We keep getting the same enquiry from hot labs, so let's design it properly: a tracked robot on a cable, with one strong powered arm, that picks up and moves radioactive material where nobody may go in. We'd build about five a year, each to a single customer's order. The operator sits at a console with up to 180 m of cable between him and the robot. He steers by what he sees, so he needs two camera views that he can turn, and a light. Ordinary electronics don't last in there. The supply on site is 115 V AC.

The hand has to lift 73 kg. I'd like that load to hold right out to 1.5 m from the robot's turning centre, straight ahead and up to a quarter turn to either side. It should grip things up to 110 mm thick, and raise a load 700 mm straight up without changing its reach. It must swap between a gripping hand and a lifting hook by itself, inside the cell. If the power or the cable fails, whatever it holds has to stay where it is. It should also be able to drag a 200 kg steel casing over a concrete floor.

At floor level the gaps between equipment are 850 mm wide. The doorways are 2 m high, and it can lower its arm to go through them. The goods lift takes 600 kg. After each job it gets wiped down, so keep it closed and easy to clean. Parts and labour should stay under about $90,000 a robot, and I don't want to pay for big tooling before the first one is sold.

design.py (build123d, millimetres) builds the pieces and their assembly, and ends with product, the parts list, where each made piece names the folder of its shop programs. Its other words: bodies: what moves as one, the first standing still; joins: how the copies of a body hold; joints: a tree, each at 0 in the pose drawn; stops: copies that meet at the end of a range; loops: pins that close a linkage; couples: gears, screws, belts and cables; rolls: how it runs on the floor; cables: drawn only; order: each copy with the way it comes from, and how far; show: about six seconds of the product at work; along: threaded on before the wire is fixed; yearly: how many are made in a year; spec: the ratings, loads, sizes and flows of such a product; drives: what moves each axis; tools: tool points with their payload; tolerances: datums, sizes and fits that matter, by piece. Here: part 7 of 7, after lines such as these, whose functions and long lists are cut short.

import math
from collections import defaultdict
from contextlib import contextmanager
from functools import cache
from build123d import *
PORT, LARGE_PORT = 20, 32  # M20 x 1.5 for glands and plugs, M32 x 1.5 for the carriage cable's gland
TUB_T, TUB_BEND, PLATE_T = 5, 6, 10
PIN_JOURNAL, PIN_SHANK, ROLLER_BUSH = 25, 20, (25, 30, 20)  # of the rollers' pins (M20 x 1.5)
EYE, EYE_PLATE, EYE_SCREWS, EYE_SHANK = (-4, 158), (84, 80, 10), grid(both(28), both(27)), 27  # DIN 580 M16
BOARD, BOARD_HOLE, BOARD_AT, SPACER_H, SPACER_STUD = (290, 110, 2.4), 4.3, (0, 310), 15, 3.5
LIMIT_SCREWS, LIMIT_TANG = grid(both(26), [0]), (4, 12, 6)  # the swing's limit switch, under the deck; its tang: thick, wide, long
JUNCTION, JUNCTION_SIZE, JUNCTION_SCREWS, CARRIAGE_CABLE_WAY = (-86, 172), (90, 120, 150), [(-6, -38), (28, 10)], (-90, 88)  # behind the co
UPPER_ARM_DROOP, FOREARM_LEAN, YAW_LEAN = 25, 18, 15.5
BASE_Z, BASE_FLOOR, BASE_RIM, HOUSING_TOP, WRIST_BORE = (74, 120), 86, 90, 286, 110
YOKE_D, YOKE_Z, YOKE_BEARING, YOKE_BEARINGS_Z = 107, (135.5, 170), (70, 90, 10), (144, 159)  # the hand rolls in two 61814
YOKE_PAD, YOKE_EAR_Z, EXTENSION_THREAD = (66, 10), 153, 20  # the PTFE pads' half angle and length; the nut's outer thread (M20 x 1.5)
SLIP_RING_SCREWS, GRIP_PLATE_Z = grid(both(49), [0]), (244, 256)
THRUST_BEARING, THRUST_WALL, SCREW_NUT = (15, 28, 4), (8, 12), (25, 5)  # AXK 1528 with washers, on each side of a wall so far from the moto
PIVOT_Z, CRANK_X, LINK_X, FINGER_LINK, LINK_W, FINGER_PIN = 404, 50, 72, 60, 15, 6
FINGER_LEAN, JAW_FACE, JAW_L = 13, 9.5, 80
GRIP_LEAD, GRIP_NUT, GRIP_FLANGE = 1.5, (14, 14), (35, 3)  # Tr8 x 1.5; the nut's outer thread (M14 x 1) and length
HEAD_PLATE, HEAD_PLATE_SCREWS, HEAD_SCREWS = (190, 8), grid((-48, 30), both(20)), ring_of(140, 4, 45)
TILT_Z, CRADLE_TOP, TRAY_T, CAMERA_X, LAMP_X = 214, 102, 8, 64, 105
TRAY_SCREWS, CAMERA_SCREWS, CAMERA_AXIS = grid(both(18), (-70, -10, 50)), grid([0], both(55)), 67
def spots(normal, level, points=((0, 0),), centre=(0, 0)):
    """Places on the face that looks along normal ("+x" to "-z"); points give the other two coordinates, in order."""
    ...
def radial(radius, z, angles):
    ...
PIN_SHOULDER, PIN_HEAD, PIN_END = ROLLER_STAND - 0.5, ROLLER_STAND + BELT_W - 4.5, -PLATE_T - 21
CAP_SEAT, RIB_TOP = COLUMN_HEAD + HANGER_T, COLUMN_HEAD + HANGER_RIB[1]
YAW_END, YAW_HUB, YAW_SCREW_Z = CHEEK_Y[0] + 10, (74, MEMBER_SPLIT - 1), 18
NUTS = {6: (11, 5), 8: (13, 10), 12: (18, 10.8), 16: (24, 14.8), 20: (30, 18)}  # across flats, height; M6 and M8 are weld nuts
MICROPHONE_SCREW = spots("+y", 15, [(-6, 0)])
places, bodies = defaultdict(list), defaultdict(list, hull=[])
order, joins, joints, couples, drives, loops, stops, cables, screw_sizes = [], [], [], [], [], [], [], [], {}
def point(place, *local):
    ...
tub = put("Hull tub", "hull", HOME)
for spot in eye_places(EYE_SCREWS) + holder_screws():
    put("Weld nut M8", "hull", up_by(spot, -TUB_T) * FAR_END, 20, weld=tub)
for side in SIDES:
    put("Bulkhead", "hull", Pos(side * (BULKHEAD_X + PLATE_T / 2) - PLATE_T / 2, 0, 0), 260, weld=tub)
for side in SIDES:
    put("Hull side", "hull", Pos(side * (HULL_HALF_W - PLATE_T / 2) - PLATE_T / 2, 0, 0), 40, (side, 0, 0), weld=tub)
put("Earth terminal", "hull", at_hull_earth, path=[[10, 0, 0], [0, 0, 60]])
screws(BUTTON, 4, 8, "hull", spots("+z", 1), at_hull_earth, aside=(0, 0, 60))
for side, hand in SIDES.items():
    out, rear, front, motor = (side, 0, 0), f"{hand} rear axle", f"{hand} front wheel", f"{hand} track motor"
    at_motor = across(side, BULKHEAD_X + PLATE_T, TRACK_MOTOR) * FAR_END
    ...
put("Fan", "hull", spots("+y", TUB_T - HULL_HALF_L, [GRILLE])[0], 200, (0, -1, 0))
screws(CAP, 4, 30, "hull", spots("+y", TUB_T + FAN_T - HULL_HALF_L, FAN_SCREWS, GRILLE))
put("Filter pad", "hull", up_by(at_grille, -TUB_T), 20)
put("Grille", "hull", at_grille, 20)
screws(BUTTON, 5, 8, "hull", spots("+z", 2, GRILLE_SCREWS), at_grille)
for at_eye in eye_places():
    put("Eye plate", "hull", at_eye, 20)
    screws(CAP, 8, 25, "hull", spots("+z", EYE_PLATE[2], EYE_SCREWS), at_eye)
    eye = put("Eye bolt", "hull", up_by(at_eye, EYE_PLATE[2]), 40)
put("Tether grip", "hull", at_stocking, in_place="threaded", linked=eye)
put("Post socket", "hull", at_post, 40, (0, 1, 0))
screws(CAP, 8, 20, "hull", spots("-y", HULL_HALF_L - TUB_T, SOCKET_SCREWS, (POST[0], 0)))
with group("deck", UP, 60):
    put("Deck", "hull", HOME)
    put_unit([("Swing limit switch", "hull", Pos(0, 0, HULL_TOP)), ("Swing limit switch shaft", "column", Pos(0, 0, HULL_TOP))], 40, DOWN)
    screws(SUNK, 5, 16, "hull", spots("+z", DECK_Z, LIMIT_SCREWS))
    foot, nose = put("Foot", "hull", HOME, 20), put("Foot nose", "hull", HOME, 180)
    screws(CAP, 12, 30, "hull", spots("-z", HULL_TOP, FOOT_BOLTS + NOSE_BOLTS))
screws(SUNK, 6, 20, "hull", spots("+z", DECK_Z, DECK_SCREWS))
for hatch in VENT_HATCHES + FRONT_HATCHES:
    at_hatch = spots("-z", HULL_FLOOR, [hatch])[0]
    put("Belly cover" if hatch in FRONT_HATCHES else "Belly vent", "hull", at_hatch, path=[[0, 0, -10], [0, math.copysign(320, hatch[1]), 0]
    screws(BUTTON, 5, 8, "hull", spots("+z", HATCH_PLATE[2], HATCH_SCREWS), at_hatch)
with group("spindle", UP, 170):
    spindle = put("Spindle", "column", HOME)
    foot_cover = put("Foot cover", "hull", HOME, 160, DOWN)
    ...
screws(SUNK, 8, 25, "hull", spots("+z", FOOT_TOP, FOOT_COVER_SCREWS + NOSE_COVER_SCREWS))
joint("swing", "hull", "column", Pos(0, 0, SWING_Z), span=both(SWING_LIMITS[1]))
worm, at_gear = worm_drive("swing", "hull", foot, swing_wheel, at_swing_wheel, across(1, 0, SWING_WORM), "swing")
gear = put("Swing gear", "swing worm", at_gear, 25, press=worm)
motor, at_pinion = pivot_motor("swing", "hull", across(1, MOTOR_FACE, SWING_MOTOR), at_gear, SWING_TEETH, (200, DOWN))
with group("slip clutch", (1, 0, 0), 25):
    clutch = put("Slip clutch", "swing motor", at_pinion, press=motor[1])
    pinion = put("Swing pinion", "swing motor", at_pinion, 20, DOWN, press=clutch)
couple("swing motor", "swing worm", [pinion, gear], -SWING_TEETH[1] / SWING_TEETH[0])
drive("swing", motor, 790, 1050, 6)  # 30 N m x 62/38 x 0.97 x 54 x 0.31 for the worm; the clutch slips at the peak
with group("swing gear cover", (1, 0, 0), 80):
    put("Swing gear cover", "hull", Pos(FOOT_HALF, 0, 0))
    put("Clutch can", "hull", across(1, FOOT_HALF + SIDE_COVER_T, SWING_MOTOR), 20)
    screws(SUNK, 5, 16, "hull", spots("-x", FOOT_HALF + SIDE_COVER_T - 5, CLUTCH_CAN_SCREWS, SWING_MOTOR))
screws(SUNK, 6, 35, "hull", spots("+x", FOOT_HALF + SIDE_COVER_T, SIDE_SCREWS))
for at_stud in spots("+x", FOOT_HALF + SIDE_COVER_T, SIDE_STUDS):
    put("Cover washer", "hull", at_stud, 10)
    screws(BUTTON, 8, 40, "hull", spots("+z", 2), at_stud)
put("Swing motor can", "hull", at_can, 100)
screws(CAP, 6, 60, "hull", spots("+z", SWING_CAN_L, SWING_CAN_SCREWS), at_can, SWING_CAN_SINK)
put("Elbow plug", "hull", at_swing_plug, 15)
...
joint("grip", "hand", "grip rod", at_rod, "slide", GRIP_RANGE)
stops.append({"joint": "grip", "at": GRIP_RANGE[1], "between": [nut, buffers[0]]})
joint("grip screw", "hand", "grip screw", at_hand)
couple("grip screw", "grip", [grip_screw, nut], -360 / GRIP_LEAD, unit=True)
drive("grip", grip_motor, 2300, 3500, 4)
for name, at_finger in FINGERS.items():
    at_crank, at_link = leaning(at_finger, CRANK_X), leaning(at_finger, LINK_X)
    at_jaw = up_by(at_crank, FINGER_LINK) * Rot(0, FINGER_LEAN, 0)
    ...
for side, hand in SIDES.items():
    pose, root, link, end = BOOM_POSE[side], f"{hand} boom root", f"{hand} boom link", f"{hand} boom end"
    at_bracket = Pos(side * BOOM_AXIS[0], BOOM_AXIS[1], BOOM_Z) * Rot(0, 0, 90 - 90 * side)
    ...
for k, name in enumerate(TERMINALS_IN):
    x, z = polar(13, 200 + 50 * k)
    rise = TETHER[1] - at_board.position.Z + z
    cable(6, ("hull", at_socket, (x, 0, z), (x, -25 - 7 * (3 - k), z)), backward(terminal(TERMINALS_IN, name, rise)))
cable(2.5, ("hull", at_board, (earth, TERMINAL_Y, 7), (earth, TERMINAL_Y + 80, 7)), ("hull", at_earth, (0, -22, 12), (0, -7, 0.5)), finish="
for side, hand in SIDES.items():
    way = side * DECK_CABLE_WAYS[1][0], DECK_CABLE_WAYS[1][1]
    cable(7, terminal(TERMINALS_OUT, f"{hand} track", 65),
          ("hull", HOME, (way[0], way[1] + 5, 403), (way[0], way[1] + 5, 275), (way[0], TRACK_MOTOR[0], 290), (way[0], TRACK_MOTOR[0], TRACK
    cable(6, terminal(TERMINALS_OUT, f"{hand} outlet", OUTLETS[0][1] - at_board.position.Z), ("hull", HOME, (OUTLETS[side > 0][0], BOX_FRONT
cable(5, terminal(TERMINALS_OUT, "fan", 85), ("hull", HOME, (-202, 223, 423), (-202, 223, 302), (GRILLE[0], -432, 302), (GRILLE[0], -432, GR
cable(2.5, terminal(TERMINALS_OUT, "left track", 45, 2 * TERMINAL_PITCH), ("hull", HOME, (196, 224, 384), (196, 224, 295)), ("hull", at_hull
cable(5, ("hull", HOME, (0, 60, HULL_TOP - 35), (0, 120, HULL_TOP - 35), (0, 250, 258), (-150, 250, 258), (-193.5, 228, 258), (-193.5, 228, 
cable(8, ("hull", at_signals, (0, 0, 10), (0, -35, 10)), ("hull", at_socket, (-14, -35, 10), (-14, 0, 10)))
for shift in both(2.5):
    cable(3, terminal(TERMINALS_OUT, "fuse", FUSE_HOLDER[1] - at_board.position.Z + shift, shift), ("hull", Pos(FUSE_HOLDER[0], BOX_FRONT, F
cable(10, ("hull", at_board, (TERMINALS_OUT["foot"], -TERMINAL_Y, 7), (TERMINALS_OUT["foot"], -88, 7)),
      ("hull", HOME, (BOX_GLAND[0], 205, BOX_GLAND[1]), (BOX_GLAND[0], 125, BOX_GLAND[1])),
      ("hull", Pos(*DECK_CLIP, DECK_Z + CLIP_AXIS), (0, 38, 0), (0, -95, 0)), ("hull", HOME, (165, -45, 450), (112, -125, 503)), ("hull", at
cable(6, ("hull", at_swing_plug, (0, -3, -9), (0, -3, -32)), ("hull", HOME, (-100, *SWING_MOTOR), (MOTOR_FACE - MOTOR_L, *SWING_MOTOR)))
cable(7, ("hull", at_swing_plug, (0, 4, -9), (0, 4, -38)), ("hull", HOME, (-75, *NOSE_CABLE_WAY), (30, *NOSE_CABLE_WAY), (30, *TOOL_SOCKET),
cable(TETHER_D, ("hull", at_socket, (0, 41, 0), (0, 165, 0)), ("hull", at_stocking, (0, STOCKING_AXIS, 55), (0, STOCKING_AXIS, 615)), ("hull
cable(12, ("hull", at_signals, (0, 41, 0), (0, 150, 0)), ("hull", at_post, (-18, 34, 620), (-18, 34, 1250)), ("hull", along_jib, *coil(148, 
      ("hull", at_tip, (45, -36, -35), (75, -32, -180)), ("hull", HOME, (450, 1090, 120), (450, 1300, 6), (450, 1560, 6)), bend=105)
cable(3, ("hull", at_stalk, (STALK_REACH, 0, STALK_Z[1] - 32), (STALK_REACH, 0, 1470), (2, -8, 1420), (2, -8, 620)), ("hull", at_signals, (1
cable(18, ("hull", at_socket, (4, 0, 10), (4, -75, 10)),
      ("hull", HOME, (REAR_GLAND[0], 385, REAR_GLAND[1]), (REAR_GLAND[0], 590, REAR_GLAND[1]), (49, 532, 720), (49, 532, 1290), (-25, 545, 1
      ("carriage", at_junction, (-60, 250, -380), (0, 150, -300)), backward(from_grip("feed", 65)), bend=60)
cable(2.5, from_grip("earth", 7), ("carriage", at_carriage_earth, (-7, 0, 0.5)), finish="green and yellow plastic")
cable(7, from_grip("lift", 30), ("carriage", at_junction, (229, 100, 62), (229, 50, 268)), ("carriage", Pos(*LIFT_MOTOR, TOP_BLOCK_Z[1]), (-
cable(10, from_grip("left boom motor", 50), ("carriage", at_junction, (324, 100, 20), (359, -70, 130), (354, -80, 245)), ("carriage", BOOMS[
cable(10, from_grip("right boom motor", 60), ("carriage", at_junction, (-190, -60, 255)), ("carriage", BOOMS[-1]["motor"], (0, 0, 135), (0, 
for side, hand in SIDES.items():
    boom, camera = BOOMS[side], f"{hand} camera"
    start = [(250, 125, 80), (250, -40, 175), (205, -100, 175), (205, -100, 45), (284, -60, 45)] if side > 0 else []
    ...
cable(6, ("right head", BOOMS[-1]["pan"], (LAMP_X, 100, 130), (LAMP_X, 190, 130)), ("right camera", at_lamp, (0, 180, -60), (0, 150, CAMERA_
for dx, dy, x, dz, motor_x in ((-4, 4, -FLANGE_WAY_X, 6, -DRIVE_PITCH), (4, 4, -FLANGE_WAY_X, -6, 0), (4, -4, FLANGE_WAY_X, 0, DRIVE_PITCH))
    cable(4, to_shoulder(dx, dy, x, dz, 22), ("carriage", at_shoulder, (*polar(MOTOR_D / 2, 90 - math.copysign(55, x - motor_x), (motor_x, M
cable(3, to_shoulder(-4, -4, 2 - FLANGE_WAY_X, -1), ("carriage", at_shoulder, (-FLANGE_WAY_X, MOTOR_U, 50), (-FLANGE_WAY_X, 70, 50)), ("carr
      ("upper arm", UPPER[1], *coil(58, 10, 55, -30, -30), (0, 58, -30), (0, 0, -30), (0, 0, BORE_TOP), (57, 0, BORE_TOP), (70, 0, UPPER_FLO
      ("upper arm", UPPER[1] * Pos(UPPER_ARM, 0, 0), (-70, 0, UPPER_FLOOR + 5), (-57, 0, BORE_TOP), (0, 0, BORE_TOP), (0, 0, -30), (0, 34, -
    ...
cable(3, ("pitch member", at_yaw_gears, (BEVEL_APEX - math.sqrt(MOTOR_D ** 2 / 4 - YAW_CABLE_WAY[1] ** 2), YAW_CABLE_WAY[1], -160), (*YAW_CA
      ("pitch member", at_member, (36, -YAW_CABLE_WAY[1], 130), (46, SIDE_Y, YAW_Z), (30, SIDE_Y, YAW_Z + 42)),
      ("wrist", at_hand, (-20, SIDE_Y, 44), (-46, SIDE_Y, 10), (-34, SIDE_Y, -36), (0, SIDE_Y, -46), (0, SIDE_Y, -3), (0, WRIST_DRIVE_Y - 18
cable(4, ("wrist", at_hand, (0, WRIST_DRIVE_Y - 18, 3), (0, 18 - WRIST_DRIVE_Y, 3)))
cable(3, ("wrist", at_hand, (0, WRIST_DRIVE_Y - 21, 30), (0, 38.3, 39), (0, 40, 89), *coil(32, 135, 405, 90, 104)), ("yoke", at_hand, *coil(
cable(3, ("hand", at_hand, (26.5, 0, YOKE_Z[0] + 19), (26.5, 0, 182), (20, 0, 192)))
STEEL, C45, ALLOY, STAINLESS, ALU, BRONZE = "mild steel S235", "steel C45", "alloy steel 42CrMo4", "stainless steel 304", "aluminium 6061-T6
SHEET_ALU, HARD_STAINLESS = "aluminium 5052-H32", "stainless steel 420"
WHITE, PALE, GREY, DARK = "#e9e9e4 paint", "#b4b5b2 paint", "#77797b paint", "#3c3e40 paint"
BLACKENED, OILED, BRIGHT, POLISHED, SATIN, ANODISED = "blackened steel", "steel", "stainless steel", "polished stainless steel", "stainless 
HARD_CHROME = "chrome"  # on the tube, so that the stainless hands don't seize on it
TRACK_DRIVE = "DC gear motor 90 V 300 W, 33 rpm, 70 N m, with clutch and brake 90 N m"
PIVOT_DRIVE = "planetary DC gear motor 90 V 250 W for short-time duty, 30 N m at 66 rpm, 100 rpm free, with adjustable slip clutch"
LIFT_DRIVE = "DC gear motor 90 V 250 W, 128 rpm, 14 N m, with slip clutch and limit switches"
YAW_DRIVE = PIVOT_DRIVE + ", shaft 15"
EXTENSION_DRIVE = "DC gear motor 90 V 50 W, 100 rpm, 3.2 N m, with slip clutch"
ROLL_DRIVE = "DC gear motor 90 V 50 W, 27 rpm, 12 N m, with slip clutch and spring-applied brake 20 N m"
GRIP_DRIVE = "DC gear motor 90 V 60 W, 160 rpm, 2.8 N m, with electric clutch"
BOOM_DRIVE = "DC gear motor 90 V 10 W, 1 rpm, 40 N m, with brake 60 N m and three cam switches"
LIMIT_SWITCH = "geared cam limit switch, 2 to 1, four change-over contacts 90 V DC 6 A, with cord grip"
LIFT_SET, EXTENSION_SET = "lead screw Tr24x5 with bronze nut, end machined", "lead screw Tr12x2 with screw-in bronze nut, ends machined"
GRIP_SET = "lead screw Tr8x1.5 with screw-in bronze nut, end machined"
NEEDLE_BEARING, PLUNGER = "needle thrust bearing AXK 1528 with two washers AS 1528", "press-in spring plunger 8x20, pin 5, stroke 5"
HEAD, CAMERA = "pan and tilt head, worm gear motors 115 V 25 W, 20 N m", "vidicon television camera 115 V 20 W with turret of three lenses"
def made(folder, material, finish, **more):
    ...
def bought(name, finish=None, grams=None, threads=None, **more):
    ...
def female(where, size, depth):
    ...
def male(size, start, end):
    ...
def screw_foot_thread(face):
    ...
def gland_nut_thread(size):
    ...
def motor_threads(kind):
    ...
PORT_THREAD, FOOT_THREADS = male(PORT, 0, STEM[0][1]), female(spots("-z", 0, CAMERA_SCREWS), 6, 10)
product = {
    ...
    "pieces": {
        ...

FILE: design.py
        "Rear axle": made("rear_axle", C45, BLACKENED),
        "Axle end plate": made("axle_end_plate", STEEL, WHITE),
        "Motor sprocket": made("motor_sprocket", C45, BLACKENED),
        "Axle sprocket": made("axle_sprocket", C45, BLACKENED),
        "Roller": made("roller", ALU, ANODISED),
        "Roller pin": made("roller_pin", ALLOY, "nickel", threads=male(PIN_SHANK, 2 - PLATE_T, PIN_END)),
        "Roller spacer": made("roller_spacer", ALLOY, "nickel"),
        "Track motor can": made("track_motor_can", ALU, GREY),
        "Guard block": made("guard_block", ALU, GREY),
        "Guard cover": made("guard_cover", SHEET_ALU, GREY),
        "Grille": made("grille", STEEL, DARK),
        "Eye plate": made("eye_plate", STEEL, PALE),
        "Holder pad": made("holder_pad", STEEL, PALE),
        "Holder block": made("holder_block", STEEL, PALE),
        "Holder upright": made("holder_upright", STEEL, PALE),
        "Holder seat": made("holder_seat", STEEL, PALE),
        "Holder guide": made("holder_guide", STEEL, PALE),
        "Holder cradle": made("holder_cradle", STEEL, PALE),
        "Holder rest": made("holder_rest", STEEL, PALE),
        "Hook body": made("hook_body", STAINLESS, BRIGHT),
        "Hook piston": made("hook_piston", BRONZE, "bronze"),
        "Hook anvil": made("hook_anvil", STAINLESS, BRIGHT),
        "Hook": made("hook", STEEL, BLACKENED),
        "Box shell": made("box_shell", STEEL, WHITE),
        "Box end": made("box_end", STEEL, WHITE),
        "Box lid": made("box_lid", SHEET_ALU, WHITE),
        "Lid rail": made("lid_rail", STAINLESS, BRIGHT),
        "Lid clamp": made("lid_clamp", STAINLESS, BRIGHT),
        "Terminal board": made("terminal_board", "FR4", "green plastic"),
        "Post socket": made("post_socket", ALU, WHITE),
        "Post": made("post", STEEL, WHITE),
        "Post sleeve": made("post_sleeve", STEEL, WHITE),
        "Jib": made("jib", STEEL, WHITE),
        "Jib gusset": made("jib_gusset", STEEL, WHITE),
        "Jib tip": made("jib_tip", STEEL, WHITE),
        "Microphone stalk": made("microphone_stalk", STEEL, WHITE),
        "Worm": made("worm", ALLOY, OILED),
        "Wheel hub": made("wheel_hub", C45, BLACKENED),
        "Worm cap": made("worm_cap", ALU, ANODISED),
        "Pivot pinion": made("pivot_pinion", ALLOY, OILED),
        "Pivot gear": made("pivot_gear", ALLOY, OILED),
        "Swing gear": made("swing_gear", ALLOY, OILED),
        "Swing pinion": made("swing_pinion", ALLOY, OILED),
        "Lift pinion": made("lift_pinion", ALLOY, OILED),
        "Lift nut gear": made("lift_nut_gear", ALLOY, OILED),
        "Foot": made("foot", ALU, WHITE),
        "Foot nose": made("foot_nose", ALU, WHITE),
        "Foot cover": made("foot_cover", ALU, WHITE),
        "Swing gear cover": made("swing_gear_cover", ALU, WHITE),
        "Clutch can": made("clutch_can", ALU, WHITE),
        "Swing motor can": made("swing_motor_can", ALU, WHITE),
        "Spindle": made("spindle", C45, "nickel"),
        "Column": made("column", STAINLESS, POLISHED),
        "Column key": made("column_key", STAINLESS, BRIGHT),
        "Column plug": made("column_plug", ALU, ANODISED),
        "Screw hanger": made("screw_hanger", C45, "nickel"),
        "Column cap": made("column_cap", ALU, ANODISED),
        "Carriage top": made("carriage_top", ALU, WHITE),
        "Cleat": made("cleat", ALU, WHITE),
        "Carriage bottom": made("carriage_bottom", ALU, WHITE),
        "Carriage side": made("carriage_side", ALU, WHITE),
        "Carriage bush": made("carriage_bush", BRONZE, "bronze"),
        "Shoulder housing": made("shoulder_housing", ALU, WHITE),
        "Shoulder end": made("shoulder_end", ALU, WHITE),
        "Shoulder hub": made("shoulder_hub", C45, BLACKENED),
        "Stop bar": made("stop_bar", ALLOY, "nickel"),
        "Shoulder flange": made("shoulder_flange", ALU, WHITE),
        "Shoulder pan": made("shoulder_pan", ALU, WHITE),
        "Pivot shaft": made("pivot_shaft", ALLOY, OILED),
        "Shoulder sleeve": made("shoulder_sleeve", ALLOY, OILED),
        "Elbow sleeve": made("elbow_sleeve", ALLOY, OILED),
        "Arm sprocket": made("arm_sprocket", C45, BLACKENED),
        "Chain shoe": made("chain_shoe", ALLOY, OILED),
        "Upper arm case": made("upper_arm_case", ALU, WHITE),
        "Upper arm cover": made("upper_arm_cover", ALU, WHITE),
        "Arm hub": made("arm_hub", C45, BLACKENED),
        "Pivot cap": made("pivot_cap", ALU, WHITE),
        "Elbow barrel": made("elbow_barrel", ALU, WHITE),
        "Fork case": made("fork_case", ALU, WHITE),
        "Fork cover": made("fork_cover", ALU, WHITE),
        "Fork boss": made("fork_boss", ALU, WHITE),
        "Elbow drive plate": made("elbow_drive_plate", C45, BLACKENED),
        "Wrist stub": made("wrist_stub", ALLOY, OILED),
        "Stub washer": made("stub_washer", C45, BLACKENED),
        "Pitch member": made("pitch_member", ALU, WHITE),
        "Pitch hub": made("pitch_hub", ALLOY, "nickel"),
        "Pitch member lid": made("pitch_member_lid", ALU, WHITE),
        "Pitch member cover": made("pitch_member_cover", ALU, WHITE),
        "Pitch member tail": made("pitch_member_tail", ALU, WHITE),
        "Tail cover": made("tail_cover", ALU, WHITE),
        "Yaw shaft": made("yaw_shaft", ALLOY, OILED),
        "Yaw worm": made("yaw_worm", ALLOY, OILED),
        "Yaw gear frame": made("yaw_gear_frame", C45, BLACKENED),
        "Wrist cheek": made("wrist_cheek", ALU, WHITE),
        "Cheek cover": made("cheek_cover", ALU, WHITE),
        "Wrist base": made("wrist_base", ALU, WHITE),
        "Wrist housing": made("wrist_housing", ALU, WHITE),
        "Wrist cap": made("wrist_cap", ALU, WHITE),
        "Wrist tube": made("wrist_tube", STAINLESS, HARD_CHROME),
        "Extension yoke": made("extension_yoke", ALU, ANODISED),
        "Roll gear": made("roll_gear", ALLOY, OILED),
        "Roll pinion": made("roll_pinion", ALLOY, OILED),
        "Grip motor plate": made("grip_motor_plate", BRONZE, "bronze"),
        "Grip rod": made("grip_rod", BRONZE, "bronze"),
        "Palm": made("palm", HARD_STAINLESS, SATIN),  # from bar that is sold quenched and tempered, 1.4021 +QT800
        "Finger link": made("finger_link", STAINLESS, SATIN),
        "Finger crank": made("finger_crank", ALLOY, "nickel"),
        "Jaw": made("jaw", HARD_STAINLESS, SATIN),
        "Boom bracket": made("boom_bracket", ALU, WHITE),
        "Boom root": made("boom_root", ALU, WHITE),
        "Boom link": made("boom_link", ALU, WHITE),
        "Boom cheek": made("boom_cheek", ALU, WHITE),
        "Boom end": made("boom_end", ALU, WHITE),
        "Head plate": made("head_plate", ALU, WHITE),
        "Camera tray": made("camera_tray", ALU, GREY),
        "Track belt": bought("endless corded track belt, 76 wide, with a ribbed tread and central drive lugs at 50.5", "black rubber", 1550, material="rubber CR"),
        "Track chain": bought("roller chain 08B-1, 60 links", BLACKENED, 520),
        "Upper arm chain": bought("heavy roller chain ANSI 80 Super, 85 kN, allowed 18.6 kN, 36 links", BLACKENED, 2570),
        "Forearm chain": bought("heavy roller chain ANSI 80 Super, 85 kN, allowed 18.6 kN, 38 links", BLACKENED, 2710),
        "Worm wheel": bought("throated worm wheel, module 3, 54 teeth, aluminium bronze CuAl10Fe5Ni5, bored to order", "bronze", 2680),
        "Yaw wheel": bought("throated worm wheel, module 2.5, 44 teeth, aluminium bronze CuAl10Fe5Ni5, bored to order", "bronze", 1660,
                            female(radial(YAW_HUB[0] / 2, YAW_SCREW_Z, [90]), 6, 12)),
        "Track motor": bought(TRACK_DRIVE, DARK, 9500, motor_threads("track")),
        "Track motor shaft": bought(TRACK_DRIVE, "steel"),
        "Pivot motor": bought(PIVOT_DRIVE, DARK, 3400, motor_threads("pivot")),
        "Pivot motor shaft": bought(PIVOT_DRIVE, "steel"),
        "Lift motor": bought(LIFT_DRIVE, WHITE, 5200, motor_threads("lift")),
        "Lift motor shaft": bought(LIFT_DRIVE, "steel"),
        "Extension motor": bought(EXTENSION_DRIVE, DARK, 680, motor_threads("extension")),
        "Extension motor shaft": bought(EXTENSION_DRIVE, "steel"),
        "Roll motor": bought(ROLL_DRIVE, DARK, 830, motor_threads("roll")),
        "Roll motor shaft": bought(ROLL_DRIVE, "steel"),
        "Grip motor": bought(GRIP_DRIVE, DARK, 520, motor_threads("grip")),
        "Grip motor shaft": bought(GRIP_DRIVE, "steel"),
        "Boom motor": bought(BOOM_DRIVE, WHITE, 1700),
        "Boom motor shaft": bought(BOOM_DRIVE, "steel"),
        "Boom motor plug": bought(BOOM_DRIVE, "chrome", 90),
        "Yaw motor": bought(YAW_DRIVE, DARK, 3400, motor_threads("yaw")),
        "Yaw motor shaft": bought(YAW_DRIVE, "steel"),
        "Bevel gear": bought("case-hardened straight bevel gear, module 2, 28 teeth, for 16, hub bored to order", "steel"),
        "Bevel pinion": bought("case-hardened straight bevel pinion, module 2, 16 teeth, for 28, hub ground and bored to order", "steel"),
        "Slip clutch": bought("friction slip clutch 40 N m, bore 18", BLACKENED, 750),
        "Swing limit switch": bought(LIMIT_SWITCH, GREY, 380, female(spots("+z", 0, LIMIT_SCREWS), 5, 10)),
        "Swing limit switch shaft": bought(LIMIT_SWITCH, "steel"),
        "Axle bearing housing": bought("flanged ball bearing unit SBLF 206", GREY, 450),
        "Axle bearing inner ring": bought("flanged ball bearing unit SBLF 206", "steel", 125),
        "Bearing 6205 outer ring": bought("BEARING 6205"),
        "Bearing 6205 inner ring": bought("BEARING 6205"),
        "Bearing 30204 outer ring": bought("tapered roller bearing 30204, 20x47x15.25", "steel", 72),
        "Bearing 30204 inner ring": bought("tapered roller bearing 30204, 20x47x15.25", "steel", 48),
        "Worm shim": bought("pack of shim rings DIN 988 37x47, 0.75 thick, chosen to set the play", "steel"),
        "Worm seal": bought("lip seal G 20x26x4, NBR", "black rubber", 2, material="rubber NBR"),
        "Bearing 32004 outer ring": bought("tapered roller bearing 32004 X, 20x42x15", "steel", 58),
        "Bearing 32004 inner ring": bought("tapered roller bearing 32004 X, 20x42x15", "steel", 40),
        "Support washer": bought("hardened support washer DIN 988 30x42x2.5, with shims to set the play", "steel"),
        "Bearing 6018 outer ring": bought("sealed ball bearing 6018, 90x140x24", "steel", 690),
        "Bearing 6018 inner ring": bought("sealed ball bearing 6018, 90x140x24", "steel", 460),
        "Bearing 6309 outer ring": bought("sealed ball bearing 6309, 45x100x25", "steel", 500),
        "Bearing 6309 inner ring": bought("sealed ball bearing 6309, 45x100x25", "steel", 330),
        "Bearing 7007 outer ring": bought("sealed angular contact ball bearing 7007, 35x62x14", "steel", 93),
        "Bearing 7007 inner ring": bought("sealed angular contact ball bearing 7007, 35x62x14", "steel", 62),
        "Bearing 6914 outer ring": bought("sealed ball bearing 6914, 70x100x16", "steel", 204),
        "Bearing 6914 inner ring": bought("sealed ball bearing 6914, 70x100x16", "steel", 136),
        "Bearing 16014 outer ring": bought("shielded ball bearing 16014, 70x110x13", "steel", 260),
        "Bearing 16014 inner ring": bought("shielded ball bearing 16014, 70x110x13", "steel", 170),
        "Bearing 61814 outer ring": bought("sealed ball bearing 61814, 70x90x10", "steel", 84),
        "Bearing 61814 inner ring": bought("sealed ball bearing 61814, 70x90x10", "steel", 56),
        "Thrust bearing cage": bought(NEEDLE_BEARING, "steel", 7),
        "Thrust bearing washer": bought(NEEDLE_BEARING, "steel", 3),
        "Bearing spacer": bought("spacer sleeve 25x32x15", "steel"),
        "Stub spacer": bought("support washer 70x80x2", "steel"),
        "End washer": bought("serrated locking washer for a shaft's end, 8.4x32x3", "zinc steel"),
        "Cover washer": bought("large washer 8.4x42x2", GREY),
        "Roller bush": bought("sintered bronze bush 25x30x20", "bronze", material=BRONZE),
        "Bush liner": bought("bronze-backed sliding strip with a PTFE face, 1.5 thick, 41 wide, rolled", "bronze", material=BRONZE),
        "Column wiper": bought("felt wiper strip 5x3", "grey felt", material="felt"),
        "Pivot bush": bought("bronze bush 45x51x22", "bronze", material=BRONZE),
        "Thrust washer": bought("bronze thrust washer 45x58x2", "bronze", material=BRONZE),
        "Elbow seal": bought("oiled felt ring 116x134x2.5", "black felt", material="felt"),
        "Wrist bush": bought("wrapped bronze bush lined with PTFE, 75x80x15", "bronze", material=BRONZE),
        "Tube wiper": bought("wiper ring 75x80x3", "black rubber", material="rubber CR"),
        "Yoke pad": bought("bronze-backed sliding strip with a PTFE face, 1.5 thick, 10 wide, rolled", "bronze", material=BRONZE),
        "Pinion bush": bought("sintered bronze bush 18x22x12", "bronze", material=BRONZE),
        "Pinion top bush": bought("sintered bronze bush 12x16x8", "bronze", material=BRONZE),
        "Screw top bush": bought("sintered bronze bush 8x12x8", "bronze", material=BRONZE),
        "Yaw bush": bought("flanged bronze bush 45x51x9.5", "bronze", material=BRONZE),
        "Boom bush": bought("flanged bronze bush 20x24x13.5", "bronze", material=BRONZE),
        "Key 6x6x12": bought("parallel key DIN 6885 A 6x6x12", "steel"),
        "Key 6x6x25": bought("parallel key DIN 6885 A 6x6x25", "steel"),
        "Circlip 90": bought("circlip DIN 471 90x3", BLACKENED),
        "Circlip 45": bought("circlip DIN 471 45x1.75", BLACKENED),
        "Circlip 35": bought("circlip DIN 471 35x1.5", BLACKENED),
        "Circlip 70": bought("circlip DIN 471 70x2.5", BLACKENED),
        "Circlip 60": bought("circlip DIN 472 60x2", BLACKENED),
        "Lift screw": bought(LIFT_SET, "steel", None, male(16, RIB_TOP + 19, CAP_SEAT)),

        "Lift nut": bought(LIFT_SET, "bronze", material=BRONZE),
        "Extension screw": bought(EXTENSION_SET, "steel", None, screw_foot_thread(BASE_Z[0])),
        "Extension nut": bought(EXTENSION_SET, "bronze", None, male(EXTENSION_THREAD, YOKE_Z[1], YOKE_EAR_Z), material=BRONZE),
        "Screw lock nut": bought("shaft lock nut KM2, M15x1", "steel", None, female(spots("+z", SCREW_NUT[1]), THRUST_BEARING[0], SCREW_NUT[1])),
        "Grip screw": bought(GRIP_SET, "steel", None, screw_foot_thread(GRIP_PLATE_Z[0])),
        "Grip nut": bought(GRIP_SET, "bronze", None, male(GRIP_NUT[0], 0, GRIP_NUT[1]), material=BRONZE),
        "Buffer": bought("rubber buffer 6x5, 60 Shore A", "black rubber", material="rubber EPDM"),
        "Lock plunger": bought(PLUNGER, BRIGHT, 5),
        "Lock plunger pin": bought(PLUNGER, BRIGHT, 2),
        "Slip ring stator": bought("face slip ring, 6 ways, 2 A", "black plastic", 45),
        "Slip ring rotor": bought("face slip ring, 6 ways, 2 A", "brass", 70),
        "Fan": bought("fan 92 mm 115 V 12 W", "black plastic", 300),
        "Filter pad": bought("washable foam filter pad, 88 across, 5 thick", "black foam", material="foam"),
        "Eye bolt": bought("eye bolt DIN 580 M16", "zinc steel", 280, male(16, 0, -EYE_SHANK)),
        "Outlet": bought("weatherproof outlet 115 V 15 A with spring lid", "aluminium", 220),
        "Tether socket": bought("flanged circular socket, shell 44, 48 ways, 13 A, keyed, earth pin leading, with 19 large contacts for the heavy cores", "aluminium", 190),
        "Signal socket": bought("flanged circular socket, shell 32, 20 ways, 3 A, and two 75 ohm inserts, keyed", "aluminium", 110),
        "Tether grip": bought("woven stainless cable grip for 20 to 25, with an offset locking-bail eye, 4 kN working load", BRIGHT, 190, flexible=True, material=STAINLESS),
        "Cable gland": bought("cable gland M20", "nickel", 60, PORT_THREAD),
        "Large cable gland": bought("cable gland M32", "nickel", 120, male(LARGE_PORT, 0, -10)),
        "Fuse holder": bought("panel fuse holder M20 with fuse 250 V 10 A", "black plastic", 25, PORT_THREAD),
        "Blanking plug": bought("blanking plug M20", "nickel", 25, PORT_THREAD),
        "Breather": bought("breather plug M20", DARK, 40, PORT_THREAD),
        "Tool socket": bought("capped tool socket 115 V 10 A, M20", "chrome", 320, PORT_THREAD),
        "Elbow plug": bought("keyed elbow plug with socket M20, 12 ways, 10 A", "nickel", 130, PORT_THREAD),
        "Earth terminal": bought("ring terminal M4 with toothed face, for the earth wire", "tin", material="copper"),
        "Grommet": bought("rubber grommet for a hole of 30 in sheet of 4", "black rubber", material="rubber CR"),
        "Cable tie": bought("cable tie 7.6 wide", "black plastic", flexible=True, material="PA6"),
        "Cable clip": bought("bonded clip for a cable of 10", "black plastic", material="PA6"),
        "Deck clip": bought("cushioned P-clip DIN 3016 for a cable of 10, hole for M5", "zinc steel", 6),
        "Box angle": bought("steel angle bracket 34x34x24x2, holes for M5", WHITE, material=STEEL),
        "Board spacer": bought("hexagon spacer M4x15, male and female", "brass", None, male(4, 0, -SPACER_STUD) + female(spots("+z", SPACER_H), 4, 9)),
        "Junction box": bought("junction box 90x120x150 with eight cord grips and two-tier terminals, 48 ways, 10 A", WHITE, 1100, female(spots("-z", 0, JUNCTION_SCREWS), 6, 11)),
        "Microphone": bought("dynamic microphone", WHITE, 110, female(MICROPHONE_SCREW, 4, 12)),
        "Head base": bought(HEAD, DARK, 1500, female(spots("-z", 0, HEAD_SCREWS), 6, 10)),
        "Head stop ring": bought(HEAD, "aluminium", 400),
        "Head body": bought(HEAD, DARK, 5200),
        "Head cradle": bought(HEAD, DARK, 1200, female(spots("+z", CRADLE_TOP, TRAY_SCREWS), 6, 8)),
        "Camera": bought(CAMERA, GREY, 3600, FOOT_THREADS),
        "Lens turret": bought(CAMERA, "chrome", 1000),
        "Camera plugs": bought(CAMERA, "chrome", 200),
        "Lens cap": bought("push-on lens cap 50", "white plastic", material="LDPE"),
        "Lamp": bought("flood lamp 115 V 150 W in a conical holder", "#dcdcd6 paint", 750, FOOT_THREADS),
        "Weld nut M6": bought("weld nut DIN 929 M6", WHITE, None, female(spots("+z", NUTS[6][1]), 6, NUTS[6][1]), material=STEEL),
        "Weld nut M8": bought("flanged weld nut DIN 977 M8", WHITE, None, female(spots("+z", NUTS[8][1]), 8, NUTS[8][1]), material=STEEL),
        "Washer M10": bought("ISO7089 M10"),
        "Dowel 5x22": bought("hardened dowel ISO 8734 5x22", "steel"),
        "Dowel 5x40": bought("hardened dowel ISO 8734 5x40", "steel"),
        "Lock nut": bought("gland lock nut M20x1.5", "nickel", None, gland_nut_thread(PORT)),
        "Large lock nut": bought("gland lock nut M32x1.5", "nickel", None, gland_nut_thread(LARGE_PORT)),
        "Jack stud": bought("ROD M12x90"),
        "Nut M12": bought("ISO4032 M12"),
        "Nut M16": bought("ISO4032 M16"),
        "Nut M20": bought("ISO4032 M20x1.5"),
        "Dowel 4x10": bought("ISO2338 4x10"),
        "Dowel 4x16": bought("ISO2338 4x16"),
        "Dowel 6x16": bought("ISO2338 6x16"),
        "Dowel 6x32": bought("hardened dowel ISO 8734 6x32", "steel"),
        "Dowel 6x60": bought("ISO2338 6x60"),
        "Dowel 8x18": bought("ISO2338 8x18"),
        "Dowel 8x40": bought("hardened dowel ISO 8734 8x40", "steel"),
        "Dowel 8x55": bought("ISO2338 8x55"),
        "Dowel 8x60": bought("ISO2338 8x60"),
        "Dowel 10x20": bought("hardened dowel ISO 8734 10x20", "steel"),
        **{name: bought(f"{standard} M{size}x{length}") for name, (standard, size, length) in screw_sizes.items()},
    },
    "bodies": dict(bodies),
    "joins": joins,
    "joints": joints,
    "loops": loops,
    "couples": couples,
    "drives": drives,
    # Load chart for a level floor: three quarters of the load that tips it, with both booms forward. Reach is from the column, and 1710 at most.
    #   Swing to 60 deg: 73 kg to 1450, 60 kg beyond.  To 90 deg: 73 kg to 1350, 50 kg beyond.
    "tools": [{"on": "Palm-1", "at": point(at_hand, 0, 0, round(PIVOT_Z + FINGER_LINK * math.cos(math.radians(FINGER_LEAN)) + JAW_L / 2)), "payload_kg": 73}],  # between the jaws
    "stops": stops,
    "rolls": {"along": [0, -1, 0], "wheels": [["left track", "Rear wheel-1"], ["right track", "Rear wheel-2"]]},
    # The console holds every driver, the contactor and the latching stop button. That cuts the 90 V rail, the tool feed and the heads' motors; only cameras and lamp stay on.
    # Power tether, 24 across and up to 213 m long: 48 thin-walled cores, none over 10 A. 3 of 4 mm2 for the tool feed and the earth,
    #   16 of 2.5 mm2 for the motors of 4 A and more, 2 of 1.5 mm2 for cameras and lamp, 27 of 0.5 mm2.
    # Signal tether, 12 across: two 75 ohm lines and 20 cores of 0.25 mm2.
    # Carriage cable, 18 across: 46 cores of 0.25 to 0.75 mm2 and the two 75 ohm lines, from both sockets to the junction box.
    # 90 V DC, console's rectifier, 40 A: a breaker, a reversing switch and a pair of cores for each motor; a chopper gives each a creep speed of a tenth.
    #   There are no encoders; the operator steers by eye.
    #   Tracks, 2 x 4.5 A, with their clutches and brakes: tether, board (fused), deck holes.  Swing, 4 A: tether, board (fused), foot cable.
    #   The swing's limit switch, by the signal tether, opens that direction's relay in the console: at 90 deg always, at 30 deg unless that side's boom is forward.
    #   Beyond 30 deg its inner cam also bars that boom from going back.
    #   Lift 4 A, with its limit switches; shoulder, elbow and wrist pitch, 3 x 4 A; booms, 2 x 0.2 A, with their brakes and cams: carriage cable, junction box.
    #   Wrist yaw 4 A, extension 0.8 A, roll 0.8 A, with its brake: flat cable through the arm.  Grip 0.9 A, with its clutch: flat cable, slip ring.
    # 115 V AC, console's transformer, earthed, in three feeds:
    #   through the contactor, by the 10 A panel fuse and the board to the fan, the two outlets and the tool socket (3 x 1 mm2);
    #   through the contactor, by a 2 A breaker and a reversing switch and two cores for each pan and tilt motor, with a common return: carriage and boom cables;
    #   past it, by a 5 A breaker, the carriage cable and the boom cables to the cameras and the lamp.
    # Earth: a pole on each outgoing terminal, a core in each of these cables to each motor's frame, and a screw of its own in the hull, in the rear box and on the carriage.
    # Heat: the fan cools the hull; the other motors are shut in against dust, run in short moves, and shed their heat into their housings.
    # Signals: a 75 ohm line from each camera by the boom and carriage cables, and the microphone's lead, to the console.
    "cables": cables,
    "order": order,
    "show": [{"move": {"roll": 350, "lift": 330, "left boom swing": -7, "right boom swing": 29, "left pan": 45, "right pan": -45, "left tilt": -15, "right tilt": -15}, "seconds": 1.3},
             {"move": {"shoulder": -35, "elbow": 95, "wrist pitch": 85, "wrist yaw": -YAW_LEAN, "grip": 30}, "seconds": 1.5},
             {"move": {"lift": 60, "extension": 100, "wrist roll": 90}, "seconds": 1},
             {"move": {"grip": -15}, "seconds": 0.5},
             {"move": {"lift": 480, "swing": -55, "wrist pitch": 30, "wrist yaw": 30, "extension": 0}, "seconds": 1.7}],
    "tolerances": {"together": [["Column", "Column key"], ["Pitch member", "Pitch hub"]]},  # the dowel holes are reamed with key and hubs screwed on
    "spec": {"grams": 440000, "volts": 115},
}
